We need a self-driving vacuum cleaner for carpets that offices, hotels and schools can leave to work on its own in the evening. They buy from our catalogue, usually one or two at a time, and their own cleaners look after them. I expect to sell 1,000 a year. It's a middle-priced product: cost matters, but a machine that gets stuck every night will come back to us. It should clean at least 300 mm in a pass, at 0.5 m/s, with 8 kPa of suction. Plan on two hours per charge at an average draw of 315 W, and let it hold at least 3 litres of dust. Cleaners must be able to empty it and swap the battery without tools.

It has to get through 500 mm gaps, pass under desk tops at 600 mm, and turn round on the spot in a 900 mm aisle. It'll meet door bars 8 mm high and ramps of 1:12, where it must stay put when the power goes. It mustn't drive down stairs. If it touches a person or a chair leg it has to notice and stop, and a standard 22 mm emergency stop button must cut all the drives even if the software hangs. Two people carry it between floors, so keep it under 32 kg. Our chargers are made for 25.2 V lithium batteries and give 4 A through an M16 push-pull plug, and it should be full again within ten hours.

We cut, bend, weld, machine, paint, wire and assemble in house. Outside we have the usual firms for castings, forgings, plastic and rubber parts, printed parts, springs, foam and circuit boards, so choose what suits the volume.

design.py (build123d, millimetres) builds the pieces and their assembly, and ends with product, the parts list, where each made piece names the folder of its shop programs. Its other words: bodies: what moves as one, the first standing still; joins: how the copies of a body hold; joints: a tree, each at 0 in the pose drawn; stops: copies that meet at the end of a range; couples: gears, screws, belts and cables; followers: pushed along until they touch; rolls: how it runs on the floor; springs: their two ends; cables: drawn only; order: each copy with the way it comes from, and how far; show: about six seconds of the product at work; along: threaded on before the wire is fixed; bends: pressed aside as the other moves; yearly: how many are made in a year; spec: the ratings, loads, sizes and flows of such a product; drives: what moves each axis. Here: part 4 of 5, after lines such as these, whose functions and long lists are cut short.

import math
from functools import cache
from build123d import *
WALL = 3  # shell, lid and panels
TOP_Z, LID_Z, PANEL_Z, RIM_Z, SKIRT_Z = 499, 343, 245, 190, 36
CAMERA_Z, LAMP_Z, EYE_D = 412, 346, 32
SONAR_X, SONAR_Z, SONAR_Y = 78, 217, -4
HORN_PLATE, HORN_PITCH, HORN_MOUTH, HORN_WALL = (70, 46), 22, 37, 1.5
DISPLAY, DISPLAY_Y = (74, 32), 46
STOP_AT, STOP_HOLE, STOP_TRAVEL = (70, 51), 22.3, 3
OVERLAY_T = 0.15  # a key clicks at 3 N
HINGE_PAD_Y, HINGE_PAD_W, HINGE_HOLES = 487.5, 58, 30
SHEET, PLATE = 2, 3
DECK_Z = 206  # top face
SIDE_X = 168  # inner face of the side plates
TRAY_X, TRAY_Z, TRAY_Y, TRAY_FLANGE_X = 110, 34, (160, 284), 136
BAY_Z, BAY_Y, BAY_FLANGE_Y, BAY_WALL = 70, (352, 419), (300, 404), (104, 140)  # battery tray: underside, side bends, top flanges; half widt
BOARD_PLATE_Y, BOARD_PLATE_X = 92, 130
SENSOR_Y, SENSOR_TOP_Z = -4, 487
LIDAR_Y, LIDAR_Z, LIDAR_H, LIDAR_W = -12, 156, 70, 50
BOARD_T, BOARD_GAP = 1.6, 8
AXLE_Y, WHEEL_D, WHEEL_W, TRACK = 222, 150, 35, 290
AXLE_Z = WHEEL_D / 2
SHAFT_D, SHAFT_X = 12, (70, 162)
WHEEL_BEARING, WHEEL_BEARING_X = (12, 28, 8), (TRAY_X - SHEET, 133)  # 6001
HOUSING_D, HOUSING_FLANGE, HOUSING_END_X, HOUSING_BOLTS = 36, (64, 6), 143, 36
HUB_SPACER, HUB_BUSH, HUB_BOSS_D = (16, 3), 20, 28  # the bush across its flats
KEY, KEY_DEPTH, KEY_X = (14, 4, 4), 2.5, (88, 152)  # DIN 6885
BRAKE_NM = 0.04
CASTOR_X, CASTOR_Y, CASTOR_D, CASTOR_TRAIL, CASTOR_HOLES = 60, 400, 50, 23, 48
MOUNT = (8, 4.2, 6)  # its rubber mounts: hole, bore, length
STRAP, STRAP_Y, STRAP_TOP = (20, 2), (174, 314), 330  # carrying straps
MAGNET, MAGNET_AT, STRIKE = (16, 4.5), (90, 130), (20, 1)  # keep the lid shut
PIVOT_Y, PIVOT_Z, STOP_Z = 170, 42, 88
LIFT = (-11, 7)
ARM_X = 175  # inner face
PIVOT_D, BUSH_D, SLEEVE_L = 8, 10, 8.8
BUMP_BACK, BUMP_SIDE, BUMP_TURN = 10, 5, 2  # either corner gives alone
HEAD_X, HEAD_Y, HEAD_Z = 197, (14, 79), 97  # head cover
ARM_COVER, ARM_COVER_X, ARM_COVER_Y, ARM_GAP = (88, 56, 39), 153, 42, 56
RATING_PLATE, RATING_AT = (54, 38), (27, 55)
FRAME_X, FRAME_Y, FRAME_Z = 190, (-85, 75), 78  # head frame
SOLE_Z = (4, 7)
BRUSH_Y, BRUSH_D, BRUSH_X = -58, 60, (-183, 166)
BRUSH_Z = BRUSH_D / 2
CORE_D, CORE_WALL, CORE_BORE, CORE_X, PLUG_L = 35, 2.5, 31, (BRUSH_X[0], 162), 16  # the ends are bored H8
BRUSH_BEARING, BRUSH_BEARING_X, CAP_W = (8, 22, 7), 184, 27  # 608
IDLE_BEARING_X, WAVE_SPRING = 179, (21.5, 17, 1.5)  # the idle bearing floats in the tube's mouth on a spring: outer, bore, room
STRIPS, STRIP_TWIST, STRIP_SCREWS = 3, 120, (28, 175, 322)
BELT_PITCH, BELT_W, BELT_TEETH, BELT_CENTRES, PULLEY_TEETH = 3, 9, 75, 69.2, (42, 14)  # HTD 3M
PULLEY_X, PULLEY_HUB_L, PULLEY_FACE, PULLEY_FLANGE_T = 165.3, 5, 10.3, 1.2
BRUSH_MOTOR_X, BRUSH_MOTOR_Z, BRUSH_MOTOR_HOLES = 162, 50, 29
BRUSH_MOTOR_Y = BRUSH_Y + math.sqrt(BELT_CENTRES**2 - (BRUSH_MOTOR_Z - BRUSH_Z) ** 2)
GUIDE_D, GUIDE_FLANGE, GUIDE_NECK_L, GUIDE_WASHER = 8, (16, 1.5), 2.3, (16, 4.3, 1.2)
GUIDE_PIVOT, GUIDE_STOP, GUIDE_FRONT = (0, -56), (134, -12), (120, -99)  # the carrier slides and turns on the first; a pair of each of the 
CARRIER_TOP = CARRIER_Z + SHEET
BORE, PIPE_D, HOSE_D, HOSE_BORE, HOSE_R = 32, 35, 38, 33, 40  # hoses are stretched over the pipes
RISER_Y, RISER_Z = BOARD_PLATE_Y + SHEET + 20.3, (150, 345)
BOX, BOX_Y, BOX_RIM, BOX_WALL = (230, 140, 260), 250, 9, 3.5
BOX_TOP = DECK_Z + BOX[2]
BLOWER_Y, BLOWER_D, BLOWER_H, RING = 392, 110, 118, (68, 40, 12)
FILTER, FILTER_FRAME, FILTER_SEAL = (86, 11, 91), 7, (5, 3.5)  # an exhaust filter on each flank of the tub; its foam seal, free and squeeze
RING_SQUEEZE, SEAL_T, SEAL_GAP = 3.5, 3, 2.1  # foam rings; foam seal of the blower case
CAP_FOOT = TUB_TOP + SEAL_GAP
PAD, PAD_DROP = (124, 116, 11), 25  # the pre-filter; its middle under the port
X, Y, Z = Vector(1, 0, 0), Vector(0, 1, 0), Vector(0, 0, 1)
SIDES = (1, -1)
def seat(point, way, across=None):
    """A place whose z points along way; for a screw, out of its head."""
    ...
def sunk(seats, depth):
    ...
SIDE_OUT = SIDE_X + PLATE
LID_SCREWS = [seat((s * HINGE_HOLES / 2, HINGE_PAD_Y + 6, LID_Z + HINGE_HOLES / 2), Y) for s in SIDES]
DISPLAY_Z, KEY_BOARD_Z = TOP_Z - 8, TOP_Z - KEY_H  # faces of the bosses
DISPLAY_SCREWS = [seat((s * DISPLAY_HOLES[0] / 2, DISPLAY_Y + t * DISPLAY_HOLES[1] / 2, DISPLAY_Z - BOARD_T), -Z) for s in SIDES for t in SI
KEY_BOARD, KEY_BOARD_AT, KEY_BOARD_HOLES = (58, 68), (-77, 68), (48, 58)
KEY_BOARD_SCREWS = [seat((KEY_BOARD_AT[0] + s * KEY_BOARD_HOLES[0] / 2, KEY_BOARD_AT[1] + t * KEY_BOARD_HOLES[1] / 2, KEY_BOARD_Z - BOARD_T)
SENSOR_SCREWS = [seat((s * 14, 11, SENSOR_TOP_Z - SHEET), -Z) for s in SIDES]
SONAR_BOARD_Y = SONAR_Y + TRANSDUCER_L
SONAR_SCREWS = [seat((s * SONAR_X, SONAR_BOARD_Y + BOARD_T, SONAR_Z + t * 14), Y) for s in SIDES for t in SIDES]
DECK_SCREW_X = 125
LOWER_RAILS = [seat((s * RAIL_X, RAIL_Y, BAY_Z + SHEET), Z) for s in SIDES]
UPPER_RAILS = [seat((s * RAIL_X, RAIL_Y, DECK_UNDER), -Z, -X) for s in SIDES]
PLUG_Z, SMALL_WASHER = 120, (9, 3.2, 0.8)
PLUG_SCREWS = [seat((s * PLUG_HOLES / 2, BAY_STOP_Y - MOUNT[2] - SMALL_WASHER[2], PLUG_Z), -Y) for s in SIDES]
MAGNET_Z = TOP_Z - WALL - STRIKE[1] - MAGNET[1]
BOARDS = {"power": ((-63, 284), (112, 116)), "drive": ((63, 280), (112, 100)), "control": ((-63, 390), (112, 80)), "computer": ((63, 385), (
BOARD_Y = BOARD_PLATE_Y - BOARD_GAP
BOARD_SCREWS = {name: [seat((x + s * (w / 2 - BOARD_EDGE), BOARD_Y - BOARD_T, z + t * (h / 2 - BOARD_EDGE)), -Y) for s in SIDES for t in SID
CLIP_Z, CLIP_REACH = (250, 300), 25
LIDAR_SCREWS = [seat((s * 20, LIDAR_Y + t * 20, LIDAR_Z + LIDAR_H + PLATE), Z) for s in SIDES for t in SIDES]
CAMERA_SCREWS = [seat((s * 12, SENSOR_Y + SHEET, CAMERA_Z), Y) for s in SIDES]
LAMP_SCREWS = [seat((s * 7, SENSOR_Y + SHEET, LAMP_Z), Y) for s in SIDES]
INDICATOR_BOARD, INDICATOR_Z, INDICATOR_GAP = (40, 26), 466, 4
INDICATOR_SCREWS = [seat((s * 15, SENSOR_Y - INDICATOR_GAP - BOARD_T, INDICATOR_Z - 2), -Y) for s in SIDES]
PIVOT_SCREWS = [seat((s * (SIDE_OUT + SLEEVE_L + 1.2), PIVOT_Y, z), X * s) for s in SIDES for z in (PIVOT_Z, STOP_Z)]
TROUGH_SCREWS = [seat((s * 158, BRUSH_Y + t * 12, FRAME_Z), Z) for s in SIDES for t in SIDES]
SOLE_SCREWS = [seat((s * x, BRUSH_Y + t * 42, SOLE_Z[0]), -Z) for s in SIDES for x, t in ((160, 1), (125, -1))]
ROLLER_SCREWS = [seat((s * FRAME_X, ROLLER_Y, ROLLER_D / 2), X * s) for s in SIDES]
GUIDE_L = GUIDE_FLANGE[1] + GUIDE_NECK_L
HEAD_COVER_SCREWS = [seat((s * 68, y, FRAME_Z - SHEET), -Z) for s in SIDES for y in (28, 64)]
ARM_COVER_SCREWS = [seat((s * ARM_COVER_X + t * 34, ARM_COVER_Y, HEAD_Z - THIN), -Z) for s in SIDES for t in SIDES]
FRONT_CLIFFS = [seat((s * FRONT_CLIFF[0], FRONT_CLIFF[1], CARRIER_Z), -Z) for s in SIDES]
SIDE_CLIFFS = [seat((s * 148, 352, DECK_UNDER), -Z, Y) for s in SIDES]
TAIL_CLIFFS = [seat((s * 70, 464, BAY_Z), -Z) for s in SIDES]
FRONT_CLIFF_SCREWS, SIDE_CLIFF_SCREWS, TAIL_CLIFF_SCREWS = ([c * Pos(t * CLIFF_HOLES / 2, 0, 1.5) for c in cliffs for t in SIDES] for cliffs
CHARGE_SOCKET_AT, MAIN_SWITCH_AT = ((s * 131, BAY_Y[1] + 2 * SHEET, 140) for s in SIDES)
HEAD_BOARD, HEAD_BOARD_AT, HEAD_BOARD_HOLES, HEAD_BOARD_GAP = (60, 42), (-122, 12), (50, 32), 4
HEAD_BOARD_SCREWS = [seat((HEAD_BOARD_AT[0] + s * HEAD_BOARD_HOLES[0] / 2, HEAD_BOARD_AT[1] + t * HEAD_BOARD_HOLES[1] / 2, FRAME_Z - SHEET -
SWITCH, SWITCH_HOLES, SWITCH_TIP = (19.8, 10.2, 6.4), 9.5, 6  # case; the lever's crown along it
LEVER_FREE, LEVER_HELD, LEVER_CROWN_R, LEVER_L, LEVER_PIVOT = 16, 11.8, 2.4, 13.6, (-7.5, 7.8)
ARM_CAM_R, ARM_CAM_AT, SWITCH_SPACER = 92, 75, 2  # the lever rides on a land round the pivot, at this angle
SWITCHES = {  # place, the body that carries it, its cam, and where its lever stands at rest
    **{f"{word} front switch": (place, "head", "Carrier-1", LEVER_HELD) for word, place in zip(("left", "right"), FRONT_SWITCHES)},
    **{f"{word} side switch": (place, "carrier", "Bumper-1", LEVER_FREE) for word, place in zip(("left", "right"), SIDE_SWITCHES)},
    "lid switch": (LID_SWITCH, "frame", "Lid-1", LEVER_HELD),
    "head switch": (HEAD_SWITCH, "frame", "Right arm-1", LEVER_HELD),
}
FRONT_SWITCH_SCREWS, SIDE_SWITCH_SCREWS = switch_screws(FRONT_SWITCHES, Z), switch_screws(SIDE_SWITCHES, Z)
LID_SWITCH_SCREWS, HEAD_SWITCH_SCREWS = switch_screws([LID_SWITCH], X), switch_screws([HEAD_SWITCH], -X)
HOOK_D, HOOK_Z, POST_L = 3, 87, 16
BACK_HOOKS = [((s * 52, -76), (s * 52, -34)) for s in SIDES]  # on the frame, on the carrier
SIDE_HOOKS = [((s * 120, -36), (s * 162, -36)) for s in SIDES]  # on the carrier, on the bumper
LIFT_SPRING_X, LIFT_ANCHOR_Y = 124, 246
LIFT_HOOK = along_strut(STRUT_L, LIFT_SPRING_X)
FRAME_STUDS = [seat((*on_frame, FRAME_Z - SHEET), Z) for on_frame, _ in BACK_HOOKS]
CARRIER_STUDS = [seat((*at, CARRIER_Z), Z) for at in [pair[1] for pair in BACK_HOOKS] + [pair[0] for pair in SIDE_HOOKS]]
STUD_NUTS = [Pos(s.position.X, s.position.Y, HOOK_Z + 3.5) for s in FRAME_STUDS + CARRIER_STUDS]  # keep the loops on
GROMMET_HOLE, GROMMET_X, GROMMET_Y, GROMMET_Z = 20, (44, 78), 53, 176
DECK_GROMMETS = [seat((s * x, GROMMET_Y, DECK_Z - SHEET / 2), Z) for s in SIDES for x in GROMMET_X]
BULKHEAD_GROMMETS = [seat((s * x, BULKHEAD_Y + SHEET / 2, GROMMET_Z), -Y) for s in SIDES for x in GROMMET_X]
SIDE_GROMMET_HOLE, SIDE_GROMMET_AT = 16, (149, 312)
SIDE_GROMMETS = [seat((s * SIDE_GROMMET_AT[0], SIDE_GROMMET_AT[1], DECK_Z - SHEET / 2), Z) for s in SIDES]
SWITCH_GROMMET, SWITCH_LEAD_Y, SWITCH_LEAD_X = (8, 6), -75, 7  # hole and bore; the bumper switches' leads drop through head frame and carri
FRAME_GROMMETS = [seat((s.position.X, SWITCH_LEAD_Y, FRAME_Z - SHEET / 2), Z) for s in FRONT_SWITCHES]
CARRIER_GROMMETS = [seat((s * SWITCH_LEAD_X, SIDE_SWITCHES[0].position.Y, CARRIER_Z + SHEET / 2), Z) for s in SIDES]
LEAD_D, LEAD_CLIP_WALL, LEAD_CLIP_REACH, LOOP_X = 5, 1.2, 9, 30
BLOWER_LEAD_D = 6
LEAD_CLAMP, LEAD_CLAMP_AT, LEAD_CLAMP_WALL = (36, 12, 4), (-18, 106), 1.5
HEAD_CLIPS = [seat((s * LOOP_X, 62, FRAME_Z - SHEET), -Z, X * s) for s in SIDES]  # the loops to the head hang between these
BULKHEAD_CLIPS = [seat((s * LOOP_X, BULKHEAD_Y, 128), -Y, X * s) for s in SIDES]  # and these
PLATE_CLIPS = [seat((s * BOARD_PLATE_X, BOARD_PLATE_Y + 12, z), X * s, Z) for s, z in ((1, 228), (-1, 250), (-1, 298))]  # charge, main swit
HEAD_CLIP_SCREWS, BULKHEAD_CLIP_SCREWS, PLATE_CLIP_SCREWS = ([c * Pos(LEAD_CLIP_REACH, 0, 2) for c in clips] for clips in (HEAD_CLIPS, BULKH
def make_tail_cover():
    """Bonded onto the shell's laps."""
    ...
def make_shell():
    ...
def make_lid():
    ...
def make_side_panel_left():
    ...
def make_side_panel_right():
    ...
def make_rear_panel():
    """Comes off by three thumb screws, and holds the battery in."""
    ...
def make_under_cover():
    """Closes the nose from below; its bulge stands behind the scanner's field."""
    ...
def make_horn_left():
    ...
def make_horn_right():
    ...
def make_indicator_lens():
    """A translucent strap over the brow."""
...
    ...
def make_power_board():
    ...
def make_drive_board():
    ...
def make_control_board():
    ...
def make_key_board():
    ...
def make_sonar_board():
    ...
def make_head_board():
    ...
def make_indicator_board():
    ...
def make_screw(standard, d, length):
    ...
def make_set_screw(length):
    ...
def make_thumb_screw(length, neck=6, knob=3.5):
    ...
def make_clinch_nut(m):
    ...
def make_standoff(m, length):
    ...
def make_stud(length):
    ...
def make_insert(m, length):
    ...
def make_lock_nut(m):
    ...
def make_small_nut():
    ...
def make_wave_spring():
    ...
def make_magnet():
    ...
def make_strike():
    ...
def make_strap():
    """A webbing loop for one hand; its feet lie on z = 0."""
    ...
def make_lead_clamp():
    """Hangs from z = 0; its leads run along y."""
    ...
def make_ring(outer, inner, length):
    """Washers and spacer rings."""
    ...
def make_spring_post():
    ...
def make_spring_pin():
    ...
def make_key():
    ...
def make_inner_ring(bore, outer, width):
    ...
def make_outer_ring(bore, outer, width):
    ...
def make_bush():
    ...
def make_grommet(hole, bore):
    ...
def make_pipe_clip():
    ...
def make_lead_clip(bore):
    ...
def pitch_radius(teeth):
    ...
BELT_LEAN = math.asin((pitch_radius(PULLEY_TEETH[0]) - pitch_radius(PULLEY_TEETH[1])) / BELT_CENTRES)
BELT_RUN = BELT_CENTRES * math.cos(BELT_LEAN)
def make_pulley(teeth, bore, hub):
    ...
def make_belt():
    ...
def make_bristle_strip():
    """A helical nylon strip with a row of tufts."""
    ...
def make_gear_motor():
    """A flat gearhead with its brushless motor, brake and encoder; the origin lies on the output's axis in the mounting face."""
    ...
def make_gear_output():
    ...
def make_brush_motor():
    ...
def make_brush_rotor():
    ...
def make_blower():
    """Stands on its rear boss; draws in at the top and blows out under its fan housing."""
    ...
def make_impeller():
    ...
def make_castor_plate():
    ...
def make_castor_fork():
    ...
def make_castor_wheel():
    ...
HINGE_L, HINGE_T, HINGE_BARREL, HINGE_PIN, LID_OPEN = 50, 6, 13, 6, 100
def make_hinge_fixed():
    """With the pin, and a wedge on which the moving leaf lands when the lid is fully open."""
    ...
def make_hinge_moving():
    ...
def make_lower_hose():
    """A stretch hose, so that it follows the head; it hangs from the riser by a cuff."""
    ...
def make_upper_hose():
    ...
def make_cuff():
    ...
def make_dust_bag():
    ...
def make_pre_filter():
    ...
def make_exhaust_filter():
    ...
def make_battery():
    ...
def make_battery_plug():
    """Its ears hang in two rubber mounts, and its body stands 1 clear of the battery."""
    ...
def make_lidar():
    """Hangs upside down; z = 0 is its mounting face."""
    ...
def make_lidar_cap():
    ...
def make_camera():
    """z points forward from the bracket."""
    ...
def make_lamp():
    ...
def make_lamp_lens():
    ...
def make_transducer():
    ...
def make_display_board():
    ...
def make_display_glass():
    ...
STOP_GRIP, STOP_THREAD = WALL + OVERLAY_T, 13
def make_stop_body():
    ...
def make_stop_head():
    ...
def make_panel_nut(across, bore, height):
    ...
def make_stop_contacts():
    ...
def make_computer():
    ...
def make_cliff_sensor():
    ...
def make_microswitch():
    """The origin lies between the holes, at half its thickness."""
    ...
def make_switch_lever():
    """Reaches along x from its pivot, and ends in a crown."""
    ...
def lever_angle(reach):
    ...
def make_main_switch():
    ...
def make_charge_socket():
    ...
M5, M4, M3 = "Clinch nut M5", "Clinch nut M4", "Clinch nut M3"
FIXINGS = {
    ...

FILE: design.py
    "sole": ("Countersunk screw M3x8", SOLE_SCREWS, "Insert M3", SOLE_Z[1] - SOLE_Z[0]),
    "plug": ("Pan screw M3x6", PLUG_SCREWS, "Standoff M3x8", SMALL_WASHER[2] + MOUNT[2] + SHEET),
    "side cliff": ("Pan screw M3x6", SIDE_CLIFF_SCREWS, M3, 1.5 + SHEET),
    "tail cliff": ("Pan screw M3x6", TAIL_CLIFF_SCREWS, M3, 1.5 + SHEET),
    "front cliff": ("Pan screw M3x6", FRONT_CLIFF_SCREWS, M3, 1.5 + SHEET),
    "head clip": ("Pan screw M3x6", HEAD_CLIP_SCREWS, M3, 2 + SHEET),
    "bulkhead clip": ("Pan screw M3x6", BULKHEAD_CLIP_SCREWS, M3, 2 + SHEET),
    "plate clip": ("Pan screw M3x6", PLATE_CLIP_SCREWS, M3, 2 + SHEET),
    "boards": ("Pan screw M3x6", [s for seats in BOARD_SCREWS.values() for s in seats], "Standoff M3x10", BOARD_T + BOARD_GAP + SHEET),
    "indicator": ("Pan screw M3x6", INDICATOR_SCREWS, "Standoff M3x6", BOARD_T + INDICATOR_GAP + SHEET),
    "head board": ("Pan screw M3x6", HEAD_BOARD_SCREWS, "Standoff M3x6", BOARD_T + HEAD_BOARD_GAP + SHEET),
    "camera": ("Pan screw M3x6", CAMERA_SCREWS + LAMP_SCREWS, None, 0),
    "lidar": ("Pan screw M3x8", LIDAR_SCREWS, None, 0),
    "front switch": ("Pan screw M2x12", FRONT_SWITCH_SCREWS, "Hexagon nut M2", SWITCH[2] + SHEET),
    "side switch": ("Pan screw M2x12", SIDE_SWITCH_SCREWS, "Hexagon nut M2", SWITCH[2] + SHEET),
    "lid switch": ("Pan screw M2x12", LID_SWITCH_SCREWS, "Hexagon nut M2", SWITCH[2] + SHEET),
    "head switch": ("Pan screw M2x12", HEAD_SWITCH_SCREWS, None, 0),
    "deck boards": ("Tapping screw 2.2x6.5", DISPLAY_SCREWS + KEY_BOARD_SCREWS, None, 0),
    "sonar": ("Tapping screw 2.2x6.5", SONAR_SCREWS, None, 0),
    "strip": ("Tapping screw 2.9x6.5", [seat((0, BRUSH_Y, BRUSH_Z), X, Y) * s for s in STRIP_SEATS], None, 0),
    "sensor bracket": ("Tapping screw 2.9x9.5", SENSOR_SCREWS, None, 0),
    "arm cover": ("Tapping screw 2.9x9.5", ARM_COVER_SCREWS, None, 0),
    "trough": ("Tapping screw 3.5x9.5", TROUGH_SCREWS, None, 0),
    "head cover": ("Tapping screw 3.5x9.5", HEAD_COVER_SCREWS, None, 0),
}
FLIP = Rot(180, 0, 0)
HARDWARE = {}  # a piece's name: [(group, role, place)], in the order of its copies


def stock(name, group, role, seats):
    HARDWARE.setdefault(name, []).extend((group, role, s) for s in seats)


for group, (screw, seats, nut, grip) in FIXINGS.items():
    stock(screw, group, "screw", seats)
    if nut:
        stock(nut, group, "nut", [s * FLIP if " nut " in nut else s for s in sunk(seats, grip)])
for group, washer, thick in (("carrier", "Penny washer M4", GUIDE_WASHER[2]), ("bumper", "Washer M4", 1)):
    stock(washer, group, "washer", sunk(FIXINGS[group][1], thick))
    stock("Guide", group, "guide", sunk(FIXINGS[group][1], thick + GUIDE_L))
stock("Washer M3", "plug", "washer", sunk(PLUG_SCREWS, SMALL_WASHER[2]))
for group in ("hub", "pivot"):
    stock("Washer M5", group, "washer", sunk(FIXINGS[group][1], 1.2))
stock("Washer M5", "lid", "washer", sunk(LID_SCREWS, HINGE_T + WALL + 1.2))
stock("Switch spacer", "head switch", "spacer", sunk(HEAD_SWITCH_SCREWS, SWITCH[2] + SWITCH_SPACER))
stock("Stud M3x20", "frame stud", "nut", FRAME_STUDS)
stock("Stud M3x16", "carrier stud", "nut", CARRIER_STUDS)
stock("Lock nut M3", "frame stud", "screw", STUD_NUTS[:2])
stock("Lock nut M3", "carrier stud", "screw", STUD_NUTS[2:])


def places(name):
    return [place for _, _, place in HARDWARE[name]]


def hardware(role, *groups, side=0):
    """The copies that play a role in these groups, with their places; side 1 or -1 takes those on the left or right."""
    return [(f"{name}-{n}", place) for name, rows in HARDWARE.items() for n, (group, its_role, place) in enumerate(rows, 1)
            if group in groups and role in (its_role, "all") and side * place.position.X >= 0]


def names(role, *groups, side=0):
    return [name for name, _ in hardware(role, *groups, side=side)]


# ================================================================ places
AXLES = [seat((0, AXLE_Y, AXLE_Z), X * s, Y * s) for s in SIDES]  # z points out of the robot, y up
BRUSH = seat((0, BRUSH_Y, BRUSH_Z), X, Y)
BRUSH_ENDS = [seat((s * BRUSH_BEARING_X, BRUSH_Y, BRUSH_Z), X * s, Y * s) for s in SIDES]
BRUSH_BEARINGS = [BRUSH_ENDS[0], BRUSH_ENDS[1] * Pos(0, 0, IDLE_BEARING_X - BRUSH_BEARING_X)]
BRUSH_MOTOR = seat((BRUSH_MOTOR_X, BRUSH_MOTOR_Y, BRUSH_MOTOR_Z), X, Y)
BELT = seat((PULLEY_X, BRUSH_Y, BRUSH_Z), X, (0, BRUSH_MOTOR_Y - BRUSH_Y, BRUSH_MOTOR_Z - BRUSH_Z))
PULLEY_HUBS, PULLEY_BORES = (20, 13), (10, 5)
LARGE_PULLEY = BELT * Rot(0, 0, 90 + math.degrees(BELT_PITCH / 2 / pitch_radius(PULLEY_TEETH[0]) - BELT_LEAN))  # grooves in step with the belt
SMALL_PULLEY = BELT * Pos(BELT_CENTRES, 0) * Rot(0, 0, 90 - math.degrees((BELT_PITCH / 2 - BELT_RUN % BELT_PITCH) / pitch_radius(PULLEY_TEETH[1]) + BELT_LEAN))
SET_SCREWS = [pulley * seat((hub / 2, 0, PULLEY_HUB_L / 2), X) for pulley, hub in zip((LARGE_PULLEY, SMALL_PULLEY), PULLEY_HUBS)]
ROLLER_AXLES = sunk(ROLLER_SCREWS, SHEET)
CASTORS = [Pos(s * CASTOR_X, CASTOR_Y, BAY_Z) * Rot(0, 0, -90) for s in SIDES]
CASTOR_WHEELS = [seat((s * CASTOR_X, CASTOR_Y + CASTOR_TRAIL, CASTOR_D / 2), X) for s in SIDES]
BUSHES = [seat((s * (ARM_X - play), PIVOT_Y, z), -X * s) for z, play in ((PIVOT_Z, 0), (STOP_Z, 0.05)) for s in SIDES]
HINGE = seat((0, HINGE_PAD_Y, LID_Z), Y, -X)
STOP = Pos(*STOP_AT, TOP_Z + OVERLAY_T)
BLOWER_Z = TUB_FLOOR + RING[2] - RING_SQUEEZE
SCANNER = Pos(0, LIDAR_Y, LIDAR_Z + LIDAR_H)
DISPLAY_PLACE = Pos(0, DISPLAY_Y, DISPLAY_Z - BOARD_T)
BOARD_PLACES = {name: seat((x, BOARD_Y, z), -Y) for name, ((x, z), _) in BOARDS.items()}
BOARD_PLACES |= {"key": Pos(*KEY_BOARD_AT, KEY_BOARD_Z - BOARD_T), "indicator": seat((0, SENSOR_Y - INDICATOR_GAP, INDICATOR_Z), -Y)}
BOARD_PLACES |= {"head": seat((*HEAD_BOARD_AT, FRAME_Z - SHEET - HEAD_BOARD_GAP), -Z)}
SONAR_PLACES = [seat((s * SONAR_X, SONAR_BOARD_Y, SONAR_Z), Y) for s in SIDES]


def hooked(spring, a, b):
    """The two ends of a spring whose loops go round posts at a and b."""
    step = (Vector(b) - Vector(a)).normalized() * (HOOK_D + spring["wire"]) / 2
    return Vector(a) - step, Vector(b) + step


BUMPER_SPRINGS = [hooked(BUMPER_SPRING, (*a, HOOK_Z), (*b, HOOK_Z)) for a, b in BACK_HOOKS + SIDE_HOOKS]
LIFT_SPRINGS = [hooked(LIFT_SPRING, (s * LIFT_SPRING_X, LIFT_HOOK.Y, LIFT_HOOK.Z), (s * LIFT_SPRING_X, LIFT_ANCHOR_Y, LIFT_HOOK.Z)) for s in SIDES]

if __name__ == "__main__":
    assembly = Compound(children=[
        Location() * make_base_tray(),  # Base tray-1
        Location() * make_battery_tray(),  # Battery tray-1
        Location() * make_bulkhead(),  # Bulkhead-1
        Location() * make_deck(),  # Deck-1
        Location() * make_hinge_post(),  # Hinge post-1
        *[Pos(x, 0, 0) * make_side_plate() for x in (0, -SIDE_X - SIDE_OUT)],  # Side plate
        Location() * make_board_plate(),  # Board plate-1
        Location() * make_scanner_bracket(),  # Scanner bracket-1
        Location() * make_sensor_bracket(),  # Sensor bracket-1
        Location() * make_shell(),  # Shell-1
        Location() * make_tail_cover(),  # Tail cover-1
        Location() * make_lid(),  # Lid-1
        Location() * make_side_panel_left(),  # Left side panel-1
        Location() * make_side_panel_right(),  # Right side panel-1
        Location() * make_rear_panel(),  # Rear panel-1
        Location() * make_under_cover(),  # Under-cover-1
        Location() * make_horn_left(),  # Left horn-1
        Location() * make_horn_right(),  # Right horn-1
        Location() * make_indicator_lens(),  # Indicator lens-1
        seat((0, LAMP_FACE_Y, LAMP_Z), -Y) * make_lamp_bezel(),  # Lamp bezel-1
        Location() * make_overlay(),  # Key overlay-1
        HINGE * make_hinge_fixed(),  # Hinge fixed leaf-1
        HINGE * make_hinge_moving(),  # Hinge moving leaf-1
        Pos(*MAGNET_AT, MAGNET_Z) * make_magnet(),  # Lid magnet-1
        Pos(*MAGNET_AT, MAGNET_Z + MAGNET[1]) * make_strike(),  # Lid strike-1
        *[Pos(s * DECK_SCREW_X, sum(STRAP_Y) / 2, DECK_Z) * make_strap() for s in SIDES],  # Carrying strap
        *[axle * Pos(0, 0, TRAY_X - SHEET) * Rot(0, 0, -90 * s) * make_gear_motor() for axle, s in zip(AXLES, SIDES)],  # Gear motor
        *[axle * Pos(0, 0, TRAY_X - SHEET) * make_gear_output() for axle in AXLES],  # Gear motor output
        *[axle * make_bearing_housing() for axle in AXLES],  # Bearing housing
        *[axle * make_wheel_shaft() for axle in AXLES],  # Wheel shaft
        *[axle * Pos(0, 0, x) * make_inner_ring(*WHEEL_BEARING) for axle in AXLES for x in WHEEL_BEARING_X],  # Wheel bearing inner ring
        *[axle * Pos(0, 0, x) * make_outer_ring(*WHEEL_BEARING) for axle in AXLES for x in WHEEL_BEARING_X],  # Wheel bearing outer ring
        *[axle * seat((0, KEY_FLOOR, x), Y, Z) * make_key() for axle in AXLES for x in KEY_X],  # Key
        *[axle * Pos(0, 0, HOUSING_BORE_END) * make_ring(HUB_SPACER[0], SHAFT_D + 0.1, HUB_SPACER[1]) for axle in AXLES],  # Hub spacer
        *[axle * Pos(0, 0, TRACK / 2) * Rot(0, 0, 90) * make_hub_bush() for axle in AXLES],  # Hub bush
        *[axle * Pos(0, 0, TRACK / 2) * Rot(0, 0, 90) * make_wheel_hub() for axle in AXLES],  # Wheel hub
        *[axle * Pos(0, 0, TRACK / 2) * Rot(0, 0, 90) * make_tyre() for axle in AXLES],  # Tyre
        *[place * make_castor_plate() for place in CASTORS],  # Castor plate
        *[place * make_castor_fork() for place in CASTORS],  # Castor fork
        *[place * make_castor_wheel() for place in CASTOR_WHEELS],  # Castor wheel
        *[place * make_battery_rail() for place in LOWER_RAILS + UPPER_RAILS],  # Battery rail
        Location() * make_battery(),  # Battery-1
        Location() * make_battery_plug(),  # Battery connector-1
        *[place * make_grommet(*MOUNT[:2]) for place in sunk(PLUG_SCREWS, SMALL_WASHER[2] + MOUNT[2] / 2)],  # Connector mount
        seat(MAIN_SWITCH_AT, Y) * make_main_switch(),  # Main switch-1
        seat(CHARGE_SOCKET_AT, Y) * make_charge_socket(),  # Charging socket-1
        seat(CHARGE_SOCKET_AT, Y) * make_panel_nut(19, 16, 3),  # Socket nut-1
        Location() * make_head_frame(),  # Head frame-1
        Location() * make_arm_left(),  # Left arm-1
        Location() * make_arm_right(),  # Right arm-1
        *[place * make_bush() for place in BUSHES],  # Bush
        *[place * make_pivot_sleeve() for place in sunk(PIVOT_SCREWS, 1.2 + SLEEVE_L)],  # Pivot sleeve
        *[place * make_strut() for place in STRUT_PLACES],  # Strut
        *[seat(a, b - a, Z) * make_lift_spring() for a, b in LIFT_SPRINGS],  # Lift spring
        Location() * make_head_cover(),  # Head cover-1
        *[Pos(s * ARM_COVER_X, ARM_COVER_Y, HEAD_Z) * make_arm_cover() for s in SIDES],  # Arm cover
        Pos(*RATING_AT, HEAD_Z) * make_rating_plate(),  # Rating plate-1
        Location() * make_brush_housing(),  # Brush housing-1
        Location() * make_sole_plate(),  # Sole plate-1
        Pos(0, LIP_Y, SOLE_Z[0] + LIP_GROOVE) * make_rear_lip(),  # Rear lip-1
        BRUSH * make_brush_tube(),  # Brush tube-1
        BRUSH * Pos(0, 0, CORE_X[1]) * make_drive_stub(),  # Drive stub-1
        BRUSH * Pos(0, 0, IDLE_PLUG_X) * FLIP * make_idle_stub(),  # Idle stub-1
        *[BRUSH * seat((0, 0, z), X) * make_spring_pin() for z in PIN_Z],  # Spring pin
        *[BRUSH * Rot(0, 0, 360 * k / STRIPS) * make_bristle_strip() for k in range(STRIPS)],  # Bristle strip
        *[place * make_inner_ring(*BRUSH_BEARING) for place in BRUSH_BEARINGS],  # Brush bearing inner ring
        *[place * make_outer_ring(*BRUSH_BEARING) for place in BRUSH_BEARINGS],  # Brush bearing outer ring
        BRUSH_ENDS[0] * make_bearing_cap(),  # Bearing cap-1
        BRUSH_ENDS[1] * make_idle_cap(),  # Idle cap-1
        BRUSH_BEARINGS[1] * Pos(0, 0, BRUSH_BEARING[2]) * make_wave_spring(),  # Wave spring-1
        Location() * make_motor_plate(),  # Motor plate-1
        BRUSH_MOTOR * make_brush_motor(),  # Brush motor-1
        BRUSH_MOTOR * make_brush_rotor(),  # Brush motor rotor-1
        LARGE_PULLEY * make_pulley(PULLEY_TEETH[0], PULLEY_BORES[0], PULLEY_HUBS[0]),  # Large pulley-1
        SMALL_PULLEY * make_pulley(PULLEY_TEETH[1], PULLEY_BORES[1], PULLEY_HUBS[1]),  # Small pulley-1
        SET_SCREWS[0] * make_set_screw(5),  # Set screw M3x5-1
        SET_SCREWS[1] * make_set_screw(4),  # Set screw M3x4-1
        BELT * Pos(0, 0, PULLEY_HUB_L + PULLEY_FLANGE_T + PULLEY_FACE / 2) * make_belt(),  # Belt-1
        *[place * make_roller_axle() for place in ROLLER_AXLES],  # Roller axle
        *[place * make_roller() for place in sunk(ROLLER_AXLES, AXLE_PIN_L / 2)],  # Roller
        Location() * make_carrier(),  # Carrier-1
        Location() * make_bumper(),  # Bumper-1
        *[place * make_guide() for place in places("Guide")],  # Guide
        *[seat(a, b - a) * make_bumper_spring() for a, b in BUMPER_SPRINGS],  # Bumper spring
        Location() * make_lower_hose(),  # Lower hose-1
        Pos(0, RISER_Y, RISER_Z[0]) * make_riser(),  # Riser-1
        *[seat((0, BOARD_PLATE_Y + SHEET, z), Y, -X) * make_pipe_clip() for z in CLIP_Z],  # Pipe clip
        Location() * make_upper_hose(),  # Upper hose-1
        Location() * make_dust_box(),  # Dust box-1
        PORTS[0] * make_inlet_port(),  # Inlet port-1
        PORTS[1] * make_outlet_port(),  # Outlet port-1
        Location() * make_dust_bag(),  # Dust bag-1
        PORTS[1] * Pos(PAD_SQUEEZE - PAD_DROP, 0, TRAY_MOUTH) * make_pre_filter(),  # Pre-filter-1
        Pos(0, BOX_Y, BOX_TOP) * make_gasket(),  # Gasket-1
        Location() * make_dust_cover(),  # Dust cover-1
        PORTS[1] * Pos(0, 0, PORT_FLANGE[1] + 0.5) * make_cuff(),  # Hose cuff-1
        Location() * make_blower_tub(),  # Blower tub-1
        Location() * make_blower_cap(),  # Blower cap-1
        Pos(0, BLOWER_Y, CAP_FOOT - SEAL_T) * make_case_seal(),  # Case seal-1
        *[Pos(0, BLOWER_Y, z) * make_blower_ring() for z in (TUB_FLOOR, BLOWER_Z + BLOWER_H - RING_SQUEEZE)],  # Blower ring
        Pos(0, BLOWER_Y, BLOWER_Z) * make_blower(),  # Blower-1
        Pos(0, BLOWER_Y, BLOWER_Z) * make_impeller(),  # Blower impeller-1
        *[Pos(0, BLOWER_Y, DECK_Z) * Rot(0, 0, turn) * make_filter_holder() for turn in (0, 180)],  # Filter holder
        *[place * make_exhaust_filter() for place in FILTER_SEATS],  # Exhaust filter
        *[place * Pos(0, FILTER_SEAL[1], FILTER[2] / 2) * Rot(90, 0, 0) * make_filter_seal() for place in FILTER_SEATS],  # Filter seal
        BOARD_PLACES["power"] * make_power_board(),  # Power board-1
        BOARD_PLACES["drive"] * make_drive_board(),  # Drive board-1
        BOARD_PLACES["control"] * make_control_board(),  # Control board-1
        BOARD_PLACES["computer"] * make_computer(),  # Computer-1
        BOARD_PLACES["key"] * make_key_board(),  # Key board-1
        BOARD_PLACES["indicator"] * make_indicator_board(),  # Indicator board-1
        BOARD_PLACES["head"] * make_head_board(),  # Head board-1
        *[place * make_sonar_board() for place in SONAR_PLACES],  # Sonar board
        *[place * Pos(t * HORN_PITCH / 2, 0) * FLIP * make_transducer() for place in SONAR_PLACES for t in SIDES],  # Transducer
        SCANNER * make_lidar(),  # Laser scanner-1
        SCANNER * make_lidar_cap(),  # Scanner cap-1
        seat((0, SENSOR_Y, CAMERA_Z), -Y) * make_camera(),  # Camera-1
        seat((0, SENSOR_Y, LAMP_Z), -Y) * make_lamp(),  # Lamp-1
        seat((0, SENSOR_Y, LAMP_Z), -Y) * make_lamp_lens(),  # Lamp lens-1
        DISPLAY_PLACE * make_display_board(),  # Display board-1
        DISPLAY_PLACE * make_display_glass(),  # Display glass-1
        STOP * make_stop_body(),  # Stop button body-1
        STOP * make_stop_head(),  # Stop button head-1
        STOP * Pos(0, 0, -STOP_GRIP) * FLIP * make_panel_nut(27, 22, 4),  # Stop button nut-1
        STOP * make_stop_contacts(),  # Stop button contacts-1
        *[place * make_cliff_sensor() for place in FRONT_CLIFFS + SIDE_CLIFFS + TAIL_CLIFFS],  # Cliff sensor
        *[place * make_microswitch() for place, *_ in SWITCHES.values()],  # Microswitch
        *[place * Pos(*LEVER_PIVOT) * Rot(0, 0, lever_angle(reach)) * make_switch_lever() for place, *_, reach in SWITCHES.values()],  # Microswitch lever
        *[place * make_ring(5, 2.2, SWITCH_SPACER) for place in places("Switch spacer")],  # Switch spacer
        *[place * make_lead_clip(LEAD_D) for place in HEAD_CLIPS + BULKHEAD_CLIPS + PLATE_CLIPS[:2]],  # Cable clip
        PLATE_CLIPS[2] * make_lead_clip(BLOWER_LEAD_D),  # Large cable clip-1
        Pos(*LEAD_CLAMP_AT, TOP_Z - WALL) * make_lead_clamp(),  # Lead clamp-1
        *[place * make_grommet(GROMMET_HOLE, 15) for place in DECK_GROMMETS + BULKHEAD_GROMMETS],  # Grommet
        *[place * make_grommet(SIDE_GROMMET_HOLE, 12) for place in SIDE_GROMMETS],  # Small grommet
        *[place * make_grommet(*SWITCH_GROMMET) for place in FRAME_GROMMETS + CARRIER_GROMMETS],  # Switch grommet
        *[place * make_screw("ISO7380", 5, 8) for place in places("Button screw M5x8")],  # Button screw M5x8
        *[place * make_screw("ISO7380", 5, 12) for place in places("Button screw M5x12")],  # Button screw M5x12
        *[place * make_screw("ISO7380", 5, 16) for place in places("Button screw M5x16")],  # Button screw M5x16
        *[place * make_screw("ISO7380", 4, 8) for place in places("Button screw M4x8")],  # Button screw M4x8
        *[place * make_screw("ISO7380", 4, 10) for place in places("Button screw M4x10")],  # Button screw M4x10
        *[place * make_screw("ISO4762", 5, 16) for place in places("Cap screw M5x16")],  # Cap screw M5x16
        *[place * make_screw("ISO10642", 5, 16) for place in places("Countersunk screw M5x16")],  # Countersunk screw M5x16
        *[place * make_screw("ISO10642", 5, 20) for place in places("Countersunk screw M5x20")],  # Countersunk screw M5x20
        *[place * make_screw("ISO10642", 3, 8) for place in places("Countersunk screw M3x8")],  # Countersunk screw M3x8
        *[place * make_screw("ISO10642", 3, 10) for place in places("Countersunk screw M3x10")],  # Countersunk screw M3x10
        *[place * make_screw("ISO7045", 4, 8) for place in places("Panel screw M4x8")],  # Panel screw M4x8
        *[place * make_screw("ISO7045", 3, 6) for place in places("Pan screw M3x6")],  # Pan screw M3x6
        *[place * make_screw("ISO7045", 3, 8) for place in places("Pan screw M3x8")],  # Pan screw M3x8
        *[place * make_screw("ISO7045", 2, 12) for place in places("Pan screw M2x12")],  # Pan screw M2x12
        *[place * make_screw("TAPPING", 2.2, 6.5) for place in places("Tapping screw 2.2x6.5")],  # Tapping screw 2.2x6.5
        *[place * make_screw("TAPPING", 2.9, 6.5) for place in places("Tapping screw 2.9x6.5")],  # Tapping screw 2.9x6.5

        *[place * make_screw("TAPPING", 2.9, 9.5) for place in places("Tapping screw 2.9x9.5")],  # Tapping screw 2.9x9.5
        *[place * make_screw("TAPPING", 3.5, 9.5) for place in places("Tapping screw 3.5x9.5")],  # Tapping screw 3.5x9.5
        *[place * make_thumb_screw(8, 9, 11) for place in places("Thumb screw M4x8")],  # Thumb screw M4x8
        *[place * make_thumb_screw(12) for place in places("Thumb screw M4x12")],  # Thumb screw M4x12
        *[place * make_spring_post() for place in places("Spring post")],  # Spring post
        *[place * make_clinch_nut(5) for place in places(M5)],  # Clinch nut M5
        *[place * make_clinch_nut(4) for place in places(M4)],  # Clinch nut M4
        *[place * make_clinch_nut(3) for place in places(M3)],  # Clinch nut M3
        *[place * make_standoff(3, 6) for place in places("Standoff M3x6")],  # Standoff M3x6
        *[place * make_standoff(3, 8) for place in places("Standoff M3x8")],  # Standoff M3x8
        *[place * make_standoff(3, 10) for place in places("Standoff M3x10")],  # Standoff M3x10
        *[place * make_standoff(4, 20) for place in places("Standoff M4x20")],  # Standoff M4x20
        *[place * make_stud(20) for place in places("Stud M3x20")],  # Stud M3x20
        *[place * make_stud(16) for place in places("Stud M3x16")],  # Stud M3x16
        *[place * make_insert(4, 6) for place in places("Insert M4")],  # Insert M4
        *[place * make_insert(3, 4) for place in places("Insert M3")],  # Insert M3
        *[place * make_lock_nut(5) for place in places("Lock nut M5")],  # Lock nut M5
        *[place * make_lock_nut(3) for place in places("Lock nut M3")],  # Lock nut M3
        *[place * make_small_nut() for place in places("Hexagon nut M2")],  # Hexagon nut M2
        *[place * make_ring(*SMALL_WASHER) for place in places("Washer M3")],  # Washer M3
        *[place * make_ring(*GUIDE_WASHER) for place in places("Penny washer M4")],  # Penny washer M4
        *[place * make_ring(12, 4.3, 1) for place in places("Washer M4")],  # Washer M4
        *[place * make_ring(15, 5.3, 1.2) for place in places("Washer M5")],  # Washer M5
    ])


# ================================================================ the product
def made(folder, material, finish):
    return {"folder": folder, "material": material, "finish": finish}


def bought(name, material, finish, grams, **more):
    return {"bought": name, "material": material, "finish": finish, "grams": grams, **more}


def xyz(vector):
    return [round(v, 3) + 0 for v in vector]


def thread(d, pitch, start, end, male=False):
    return {"male": male, "d": d, "pitch": pitch, "from": list(start), "to": list(end)}


def tapped(d, pitch, holes, depth):
    return [thread(d, pitch, (x, y, 0), (x, y, depth)) for x, y in holes]


def square(pitch):
    return [(s * pitch / 2, t * pitch / 2) for s in SIDES for t in SIDES]


def pair(pitch):
    return [(s * pitch / 2, 0) for s in SIDES]


def copies(name, *numbers):
    return [f"{name}-{n}" for n in numbers]


WHITE, BLACK, GREY, POWDER = "#e4e3df plastic", "black plastic", "#77797c plastic", "black paint"
STEEL, LIGHT, ACETAL, NYLON = "steel DC01", "aluminium 5052-H32", "acetal (POM)", "PA6-GF30"
GEAR_MOTOR = f"brushless gear motor 24 V 50 W, 40:1 flat gearbox with hollow output, Hall sensors, encoder and power-off brake 12 V 3 W {BRAKE_NM} N m"
BRUSH_DRIVE = "DC motor 775, 24 V 60 W, 4500 rpm"
BLOWER = "brushless blower motor 24 V 200 W with fan and driver, 8 kPa"
CASTOR = "plate swivel castor 70 high with 50 mm rubber wheel, 40 kg"
TORQUE_HINGE = "torque hinge 50 x 50 with stop, 4.5 N m, for M5"
STOP_BUTTON = "emergency stop button 22 mm, 45 mm head, twist release, 2 NC"
SCANNER_UNIT, LAMP_UNIT, DISPLAY_UNIT = "laser scanner 270 deg 10 m, 12 V 2 W", "LED lamp 5 V 1 W with lens", "LCD module 128 x 64, 5 V"
CONNECTOR = "blind-mate battery connector 40 A, 2 + 3 poles, floating in two rubber mounts"
MICROSWITCH = "microswitch V4 with crowned hinge lever, changeover, 24 V 3 A"

PIECES = {
    "Base tray": made("base_tray", STEEL, POWDER),
    "Battery tray": made("battery_tray", STEEL, POWDER),
    "Bulkhead": made("bulkhead", STEEL, POWDER),
    "Deck": made("deck", STEEL, POWDER),
    "Hinge post": made("hinge_post", STEEL, POWDER),
    "Filter holder": made("filter_holder", STEEL, POWDER),
    "Side plate": made("side_plate", STEEL, POWDER),
    "Board plate": made("board_plate", LIGHT, "aluminium"),
    "Scanner bracket": made("scanner_bracket", LIGHT, "aluminium"),
    "Sensor bracket": made("sensor_bracket", STEEL, POWDER),
    "Head frame": made("head_frame", LIGHT, POWDER),
    "Left arm": made("arm_left", STEEL, POWDER),
    "Right arm": made("arm_right", STEEL, POWDER),
    "Carrier": made("carrier", LIGHT, "black anodised aluminium"),  # unpainted, as both its faces slide in the guides
    "Motor plate": made("motor_plate", STEEL, POWDER),
    "Rating plate": made("rating_plate", LIGHT, "aluminium"),
    "Shell": made("shell", "ABS", WHITE),
    "Tail cover": made("tail_cover", "ABS", WHITE),
    "Lid": made("lid", "ABS", WHITE),
    "Left side panel": made("side_panel_left", "ABS", WHITE),
    "Right side panel": made("side_panel_right", "ABS", WHITE),
    "Rear panel": made("rear_panel", "ABS", WHITE),
    "Under-cover": made("under_cover", "ABS", BLACK),
    "Left horn": made("horn_left", "ABS", WHITE),
    "Right horn": made("horn_right", "ABS", WHITE),
    "Indicator lens": made("indicator_lens", "PC", "#6f8fe0 plastic"),
    "Lamp bezel": made("lamp_bezel", "ABS", WHITE),
    "Key overlay": made("overlay", "PET", WHITE),
    "Bumper": made("bumper", "PC-ABS", WHITE),
    "Head cover": made("head_cover", "ABS", BLACK),
    "Arm cover": made("arm_cover", "ABS", WHITE),
    "Strut": made("strut", NYLON, BLACK),
    "Bearing housing": made("bearing_housing", "aluminium 6061-T6", "aluminium"),
    "Wheel shaft": made("wheel_shaft", "steel C45", "blackened steel"),
    "Hub bush": made("hub_bush", "aluminium 6061-T6", "aluminium"),
    "Wheel hub": made("wheel_hub", NYLON, BLACK),
    "Tyre": made("tyre", "TPU", "#c9c8c2 plastic"),
    "Battery rail": made("battery_rail", ACETAL, BLACK),
    "Pivot sleeve": made("pivot_sleeve", "stainless steel 303", "stainless steel"),
    "Lift spring": made("lift_spring", "spring steel", "steel"),
    "Bumper spring": made("bumper_spring", "spring steel", "steel"),
    "Brush housing": made("brush_housing", "ABS", BLACK),
    "Sole plate": made("sole_plate", ACETAL, BLACK),
    "Rear lip": made("rear_lip", "rubber EPDM", "black rubber"),
    "Brush tube": made("brush_tube", "aluminium 6061-T6", "aluminium"),
    "Drive stub": made("drive_stub", "aluminium 6061-T6", "aluminium"),
    "Idle stub": made("idle_stub", "aluminium 6061-T6", "aluminium"),
    "Bearing cap": made("bearing_cap", ACETAL, BLACK),
    "Idle cap": made("idle_cap", ACETAL, BLACK),
    "Roller axle": made("roller_axle", "stainless steel 303", "stainless steel"),
    "Roller": made("roller", ACETAL, BLACK),
    "Guide": made("guide", ACETAL, "white plastic"),
    "Riser": made("riser", "aluminium 6061-T6", "aluminium"),
    "Dust box": made("dust_box", "ABS", GREY),
    "Dust cover": made("dust_cover", "ABS", GREY),
    "Inlet port": made("inlet_port", "ABS", GREY),
    "Outlet port": made("outlet_port", "ABS", GREY),
    "Gasket": made("gasket", "foam", "black rubber"),
    "Blower tub": made("blower_tub", "ABS V0", BLACK),
    "Blower cap": made("blower_cap", "ABS V0", BLACK),
    "Case seal": made("case_seal", "foam", "black rubber"),
    "Filter seal": made("filter_seal", "foam", "black rubber"),
    "Blower ring": made("blower_ring", "foam", "black rubber"),
    **{f"{name.title()} board": made(f"{name}_board", "FR4", "green plastic") for name in ("power", "drive", "control", "key", "sonar", "indicator", "head")},
    "Gear motor": bought(GEAR_MOTOR, "aluminium", "dark grey paint", 1250, threads=tapped(5, 0.8, square(HOUSING_BOLTS), -11)),
    "Gear motor output": bought(GEAR_MOTOR, "steel", "steel", 60),
    "Brush motor": bought(BRUSH_DRIVE, "steel", "zinc steel", 260, threads=tapped(4, 0.7, pair(BRUSH_MOTOR_HOLES), -8)),
    "Brush motor rotor": bought(BRUSH_DRIVE, "steel", "steel", 160),
    "Blower": bought(BLOWER, "steel", "zinc steel", 850),
    "Blower impeller": bought(BLOWER, "aluminium", "aluminium", 120),
    "Castor plate": bought(CASTOR, "steel", "zinc steel", 70),
    "Castor fork": bought(CASTOR, "steel", "zinc steel", 70),
    "Castor wheel": bought(CASTOR, "rubber", "grey rubber", 35),
    "Hinge fixed leaf": bought(TORQUE_HINGE, "zinc", POWDER, 50),
    "Hinge moving leaf": bought(TORQUE_HINGE, "zinc", POWDER, 45),
    "Lid magnet": bought("neodymium pot magnet 16 x 4.5 with countersunk hole for M3, 14 N on its strike", "steel", "nickel", 6),
    "Lid strike": bought("self-adhesive steel strike disc 20 x 1", "steel", "zinc steel", 2.5),
    "Carrying strap": bought("webbing strap handle 20 wide with steel end plates for M5, 400 N", "webbing", BLACK, 30),
    "Wheel bearing inner ring": {"bought": "BEARING 6001"},
    "Wheel bearing outer ring": {"bought": "BEARING 6001"},
    "Brush bearing inner ring": {"bought": "BEARING 608"},
    "Brush bearing outer ring": {"bought": "BEARING 608"},
    "Key": bought("parallel key DIN6885 A 4 x 4 x 14", "steel C45", "steel", 1.6),
    "Hub spacer": bought("spacer ring 12 x 16 x 3", "steel", "zinc steel", 2),
    "Bush": bought("flanged plain bush 8 x 10 x 5.5, flange 15", "plastic", "dark grey plastic", 0.4),
    "Spring pin": bought("spring pin ISO8752 4 x 35", "spring steel", "blackened steel", 2),
    "Wave spring": bought("wave spring washer for bearing 608, 21.5 x 17 x 0.25, 15 N", "spring steel", "blackened steel", 0.3, flexible=True),
    "Bristle strip": bought("helical strip brush 349 long, nylon tufts", "nylon", BLACK, 14),
    "Large pulley": bought("timing pulley HTD 3M, 42 teeth, 9 mm belt, bore 10", "aluminium", "aluminium", 42, threads=[thread(3, 0.5, (PULLEY_HUBS[0] / 2, 0, PULLEY_HUB_L / 2), (PULLEY_BORES[0] / 2, 0, PULLEY_HUB_L / 2))]),
    "Small pulley": bought("timing pulley HTD 3M, 14 teeth, 9 mm belt, bore 5", "aluminium", "aluminium", 6, threads=[thread(3, 0.5, (PULLEY_HUBS[1] / 2, 0, PULLEY_HUB_L / 2), (PULLEY_BORES[1] / 2, 0, PULLEY_HUB_L / 2))]),
    "Belt": bought("timing belt HTD 225-3M-9", "rubber", "black rubber", 6),
    "Lower hose": bought("antistatic PU stretch hose, 34 bore, with a cuff of 33", "TPU", BLACK, 45, flexible=True, tube=HOSE_D - 1),
    "Upper hose": bought("antistatic PU suction hose, 33 bore", "TPU", BLACK, 32),
    "Hose cuff": bought("hose cuff 33 x 40", "rubber EPDM", "black rubber", 8),
    "Pipe clip": bought("P-clip 35 mm, band 15 wide, rubber-lined steel, M5", "steel", "zinc steel", 22),
    "Dust bag": bought("paper dust bag 4 l with collar", "paper", "#e8dfc8 paint", 35, flexible=True),
    "Pre-filter": bought("open-cell foam filter pad 124 x 116 x 11", "foam", "dark grey rubber", 5),
    "Exhaust filter": bought("pleated fine filter F9, 86 x 91 x 11, in a frame with pull tab", "paper", "white paint", 24),
    "Battery": bought("lithium-ion battery pack 25.2 V 30 Ah with protection board and two thermistors", "ABS", "dark grey plastic", 5500),
    "Battery connector": bought(CONNECTOR, "PA6", BLACK, 40),
    "Connector mount": bought(CONNECTOR, "rubber", "black rubber", 0.5),
    "Main switch": bought("round rocker switch 20 mm, 24 V DC 20 A", "PA6", BLACK, 6),
    "Charging socket": bought("push-pull circular panel socket M16, 3 sunk female contacts, 7 A", "zinc", "nickel", 10, threads=[thread(16, 1, (0, 0, -SHEET), (0, 0, 9.5), male=True)]),
    "Socket nut": bought("panel nut M16 x 1", "brass", "nickel", 3, threads=tapped(16, 1, [(0, 0)], 3)),
    "Computer": bought("single-board navigation computer 5 V 10 W with heat sink, wireless link and CAN", "aluminium", "black paint", 190),
    "Laser scanner": bought(SCANNER_UNIT, "PC", BLACK, 125, threads=tapped(3, 0.5, square(40), -7)),
    "Scanner cap": bought(SCANNER_UNIT, "PC", "#f07a1a plastic", 5),
    "Camera": bought("USB camera module 5 V 1 W with wide-angle lens", "aluminium", "#2b2d30 plastic", 45, threads=tapped(3, 0.5, pair(24), 6)),
    "Lamp": bought(LAMP_UNIT, "aluminium", "aluminium", 22, threads=tapped(3, 0.5, pair(14), 6)),
    "Lamp lens": bought(LAMP_UNIT, "PC", "white plastic", 3),
    "Transducer": bought("ultrasonic transducer 40 kHz, 16 mm", "aluminium", POWDER, 2),
    "Display board": bought(DISPLAY_UNIT, "FR4", "green paint", 14),
    "Display glass": bought(DISPLAY_UNIT, "glass", "#a9aca8 plastic", 25),
    "Stop button body": bought(STOP_BUTTON, "PA6", WHITE, 14, threads=[thread(22, 1, (0, 0, 0), (0, 0, -STOP_THREAD), male=True)]),
    "Stop button head": bought(STOP_BUTTON, "PA6", "#d8231f plastic", 9),
    "Stop button contacts": bought("contact block for emergency stop button, 2 NC, 24 V 3 A", "PA6", BLACK, 24),
    "Stop button nut": bought("panel nut M22 x 1", "PA6", BLACK, 2, threads=tapped(22, 1, [(0, 0)], 4)),
    "Cliff sensor": bought("infrared distance sensor 5 V, 4 to 30 cm", "ABS", BLACK, 4),
    "Microswitch": bought(MICROSWITCH, "PBT", BLACK, 2),
    "Microswitch lever": bought(MICROSWITCH, "stainless steel 304", "stainless steel", 0.2),
    "Switch spacer": bought("spacer ring 2.2 x 5 x 2", "brass", "nickel", 0.3),
    "Cable clip": bought("cable P-clip 5 mm, band 9 wide, M3", "PA6", BLACK, 0.5),
    "Large cable clip": bought("cable P-clip 6 mm, band 9 wide, M3", "PA6", BLACK, 0.6),
    "Lead clamp": bought("self-adhesive flat cable clamp 36 x 4", "PA6", BLACK, 2),
    "Grommet": bought("cable grommet 20 x 15 x 2", "rubber", "black rubber", 2),
    "Small grommet": bought("cable grommet 16 x 12 x 2", "rubber", "black rubber", 1.4),
    "Switch grommet": bought("cable grommet 8 x 6 x 2", "rubber", "black rubber", 0.3),
    **{name: {"bought": f"{standard} {name.split()[-1]}"} for name in [*HARDWARE, "Set screw M3x5", "Set screw M3x4"]
       for kind, standard in (("Button screw", "ISO7380"), ("Cap screw", "ISO4762"), ("Countersunk screw", "ISO10642"), ("Pan screw", "ISO7045"), ("Panel screw", "ISO7045"), ("Tapping screw", "TAPPING"),
                              ("Set screw", "ISO4026"), ("Clinch nut", "CLINCH"), ("Standoff", "STANDOFF"), ("Stud", "STUD"), ("Lock nut", "ISO10511"), ("Hexagon nut", "ISO4032")) if name.startswith(kind + " ")},
    "Insert M4": {"bought": "INSERT M4x6"},
    "Insert M3": {"bought": "INSERT M3x4"},
    **{f"Thumb screw M4x{n}": bought(f"knurled thumb screw {kind}", "steel", "zinc steel", grams, threads=[thread(4, 0.7, (0, 0, 0), (0, 0, -n), male=True)])
       for n, kind, grams in ((8, "M4 x 8 with high head, knob 16 x 11 on a neck of 9", 21), (12, "DIN464 M4 x 12", 8))},
    "Spring post": bought("spring anchor post M4, 3 x 20, with hexagon collar", "stainless steel 303", "stainless steel", 2, threads=[thread(4, 0.7, (0, 0, 0), (0, 0, -5.5), male=True)]),
    "Washer M3": bought("large washer DIN9021 M3, 9 x 0.8", "steel", "zinc steel", 0.3),
    "Penny washer M4": bought("penny washer M4, 16 x 1.2", "steel", "zinc steel", 1.8),
    "Washer M4": bought("large washer DIN9021 M4, 12 x 1", "steel", "zinc steel", 0.8),
    "Washer M5": bought("large washer DIN9021 M5, 15 x 1.2", "steel", "zinc steel", 1.4),
}

HANDS = ((1, 1, "left"), (2, -1, "right"))  # number of the copy, side, word
NUTS_IN = {  # what is set into each sheet and moulding
    "Base tray-1": hardware("nut", "tray", "tray strap", "lap", "tray post"),
    "Battery tray-1": hardware("nut", "bay", "bay strap", "castor", "rail", "rear foot", "tail cliff", "plug"),
    "Bulkhead-1": hardware("nut", "bulkhead top", "bulkhead foot", "side foot", "bulkhead clip"),
    "Deck-1": hardware("nut", "side top", "board plate", "scanner foot", "box", "tub", "under-cover", "side cliff"),
    "Hinge post-1": hardware("nut", "hinge", "rear top"),
    "Board plate-1": hardware("nut", "boards", "clip", "plate clip", "magnet"),
    "Sensor bracket-1": hardware("nut", "indicator"),
    "Head frame-1": hardware("nut", "arm", "carrier", "head board", "head clip", "frame stud"),
    "Carrier-1": hardware("nut", "carrier stud", "front cliff"),
    "Motor plate-1": hardware("nut", "motor plate"),
    "Bumper-1": hardware("nut", "bumper", "bumper post"),
    "Brush housing-1": hardware("nut", "sole"),
    "Dust box-1": hardware("nut", "dust cover"),
    "Blower tub-1": hardware("nut", "blower cap"),
    **{f"Side plate-{n}": hardware("nut", "pivot", "panel", "shell", side=s) for n, s, _ in HANDS},
    **{f"Filter holder-{n}": hardware("nut", "upper rail", side=s) for n, s, _ in HANDS},
    **{f"Strut-{n}": hardware("nut", "strut", "strut post", side=s) for n, s, _ in HANDS},
}

BODIES = {
    "frame": ["Base tray-1"],
    **{f"{word} wheel": [f"Wheel shaft-{n}", f"Gear motor output-{n}", f"Hub spacer-{n}", f"Hub bush-{n}", f"Wheel hub-{n}", f"Tyre-{n}", *copies("Key", 2 * n - 1, 2 * n),
                         *copies("Wheel bearing inner ring", 2 * n - 1, 2 * n), *names("all", "hub", side=s)] for n, s, word in HANDS},
    **{f"{word} castor": [f"Castor fork-{n}"] for n, _, word in HANDS},
    **{f"{word} castor wheel": [f"Castor wheel-{n}"] for n, _, word in HANDS},
    "head": ["Head frame-1", "Left arm-1", "Right arm-1", "Head cover-1", "Rating plate-1", "Brush housing-1", "Sole plate-1", "Rear lip-1", "Motor plate-1", "Brush motor-1", "Belt-1", "Head board-1",
             "Bearing cap-1", "Idle cap-1", "Wave spring-1",
             *(copy for name in ("Bush", "Strut", "Arm cover", "Brush bearing outer ring", "Roller axle", "Microswitch", "Cable clip", "Switch grommet", "Bumper spring") for copy in copies(name, 1, 2)),
             *names("all", "arm", "strut", "strut post", "carrier", "motor plate", "brush motor", "roller", "sole", "front switch", "arm cover", "trough", "head cover", "head board", "head clip", "frame stud")],
    "brush": ["Brush tube-1", "Drive stub-1", "Idle stub-1", "Large pulley-1", "Set screw M3x5-1", *copies("Spring pin", 1, 2), *copies("Bristle strip", 1, 2, 3),
              *copies("Brush bearing inner ring", 1, 2), *names("all", "strip")],
    "brush rotor": ["Brush motor rotor-1", "Small pulley-1", "Set screw M3x4-1"],
    **{f"{word} roller": [f"Roller-{n}"] for n, _, word in HANDS},
    "carrier": ["Carrier-1", *copies("Microswitch", 3, 4), *copies("Bumper spring", 3, 4), *copies("Cliff sensor", 1, 2), *copies("Switch grommet", 3, 4), *names("all", "side switch", "front cliff", "carrier stud")],
    "bumper": ["Bumper-1", *names("all", "bumper", "bumper post")],
    "lid": ["Lid-1", "Lid strike-1", "Hinge moving leaf-1", *names("all", "lid")],
    "stop button": ["Stop button head-1"],
    "impeller": ["Blower impeller-1"],
    **{name: [f"Microswitch lever-{n}"] for n, name in enumerate(SWITCHES, 1)},
}

JOINS = [
    *([nut, host, "press"] for host, nuts in NUTS_IN.items() for nut, _ in nuts),
    *([f"Wheel bearing inner ring-{k}", f"Wheel shaft-{(k + 1) // 2}", "press"] for k in range(1, 5)),
    *([f"{outer}-{n}", f"{inner}-{n}", "overmould"] for outer, inner in (("Wheel hub", "Hub bush"), ("Tyre", "Wheel hub")) for n in (1, 2)),
    ["Bush-1", "Left arm-1", "press"], ["Bush-2", "Right arm-1", "press"],
    ["Brush bearing inner ring-1", "Drive stub-1", "glue"], ["Brush bearing inner ring-2", "Idle stub-1", "glue"],  # retaining compound
    ["Brush bearing outer ring-1", "Bearing cap-1", "press"],
    *([stub, "Brush tube-1", "press"] for stub in ("Drive stub-1", "Idle stub-1")),
    ["Spring pin-1", "Idle stub-1", "press"], ["Spring pin-2", "Drive stub-1", "press"],
    ["Rear lip-1", "Sole plate-1", "snap"],
    ["Hinge post-1", "Deck-1", "weld"],
    ["Lid strike-1", "Lid-1", "glue"], *([f"Filter seal-{n}", "Blower tub-1", "glue"] for n in (1, 2)),
    *([name, "Shell-1", "glue"] for name in ("Tail cover-1", "Left horn-1", "Right horn-1", "Indicator lens-1", "Key overlay-1", "Lead clamp-1")),
    ["Lamp bezel-1", "Lamp-1", "glue"], ["Rating plate-1", "Head cover-1", "glue"], ["Gasket-1", "Dust cover-1", "glue"], ["Case seal-1", "Blower cap-1", "glue"],
    *([f"Transducer-{k}", f"Sonar board-{(k + 1) // 2}", "solder"] for k in range(1, 5)),
    *([port, "Dust box-1", "glue"] for port in ("Inlet port-1", "Outlet port-1")),
    *([f"Pipe clip-{n}", "Riser-1", "clamp"] for n in (1, 2)),
    # The lower hose is stretched over the brush housing's spigot too; it stands on the frame, and the head bends it
    ["Lower hose-1", "Riser-1", "press"], ["Upper hose-1", "Riser-1", "press"], ["Upper hose-1", "Inlet port-1", "press"],
    ["Hose cuff-1", "Outlet port-1", "press"], ["Hose cuff-1", "Blower cap-1", "press"],
    ["Dust bag-1", "Inlet port-1", "press"],
    ["Pre-filter-1", "Outlet port-1", "rests"],  # stands on the tray's bottom wall; the two side walls also pinch it
    *([f"Exhaust filter-{n}", "Deck-1", "rests"] for n in (1, 2)),  # each stands on the deck; its seal also presses it against the holder
    ["Main switch-1", "Battery tray-1", "snap"], ["Stop button contacts-1", "Stop button body-1", "snap"],
]


def hinge(name, on, at, axis, **more):
    return {"name": name, "type": "hinge", "on": on, "moves": name, "at": xyz(at), "axis": xyz(axis), **more}


def slide(name, on, at, axis, travel):
    return {"name": name, "type": "slide", "on": on, "moves": name, "at": xyz(at), "axis": xyz(axis), "range": travel}


JOINTS = [
    *(hinge(f"{word} wheel", "frame", (s * TRACK / 2, AXLE_Y, AXLE_Z), X) for _, s, word in HANDS),
    *(hinge(f"{word} castor", "frame", CASTORS[n - 1].position, Z) for n, _, word in HANDS),
    *(hinge(f"{word} castor wheel", f"{word} castor", CASTOR_WHEELS[n - 1].position, X) for n, _, word in HANDS),
    hinge("head", "frame", (0, PIVOT_Y, PIVOT_Z), -X, range=list(LIFT)),
    hinge("brush", "head", BRUSH.position, X),
    hinge("brush rotor", "head", BRUSH_MOTOR.position, X),
    *(hinge(f"{word} roller", "head", ROLLER_AXLES[n - 1].position - X * s * AXLE_PIN_L / 2, X) for n, s, word in HANDS),
    slide("carrier", "head", (*GUIDE_PIVOT, CARRIER_TOP), Y, {"slide": [0, BUMP_BACK], "turn": [-BUMP_TURN, BUMP_TURN]}) | {"type": "turn-slide", "about": xyz(Z), "after": {"carrier.slide": BUMP_BACK / 2}},
    slide("bumper", "carrier", (0, BRUSH_Y, CARRIER_TOP), X, [-BUMP_SIDE, BUMP_SIDE]),
    hinge("lid", "frame", (0, HINGE_PAD_Y + HINGE_BARREL / 2, LID_Z), -X, range=[0, LID_OPEN], holds_by=["Hinge fixed leaf-1", "Hinge moving leaf-1"]),
    slide("stop button", "frame", STOP.position, -Z, [0, STOP_TRAVEL]),
    hinge("impeller", "frame", (0, BLOWER_Y, BLOWER_Z + BLOWER_H - 20), Z),
    *(hinge(name, on, (place * Pos(*LEVER_PIVOT)).position, Plane(place).z_dir, range=xyz((-lever_angle(reach), lever_angle(LEVER_FREE) - lever_angle(reach))))
      for name, (place, on, _, reach) in SWITCHES.items()),
]


# ---------------------------------------------------------------- order of assembly
def put(what, way=None, travel=None, **more):
    step = {"put": [what] if isinstance(what, str) else list(what), **more}
    return step | ({"from": xyz(way), "travel": travel} if way else {})
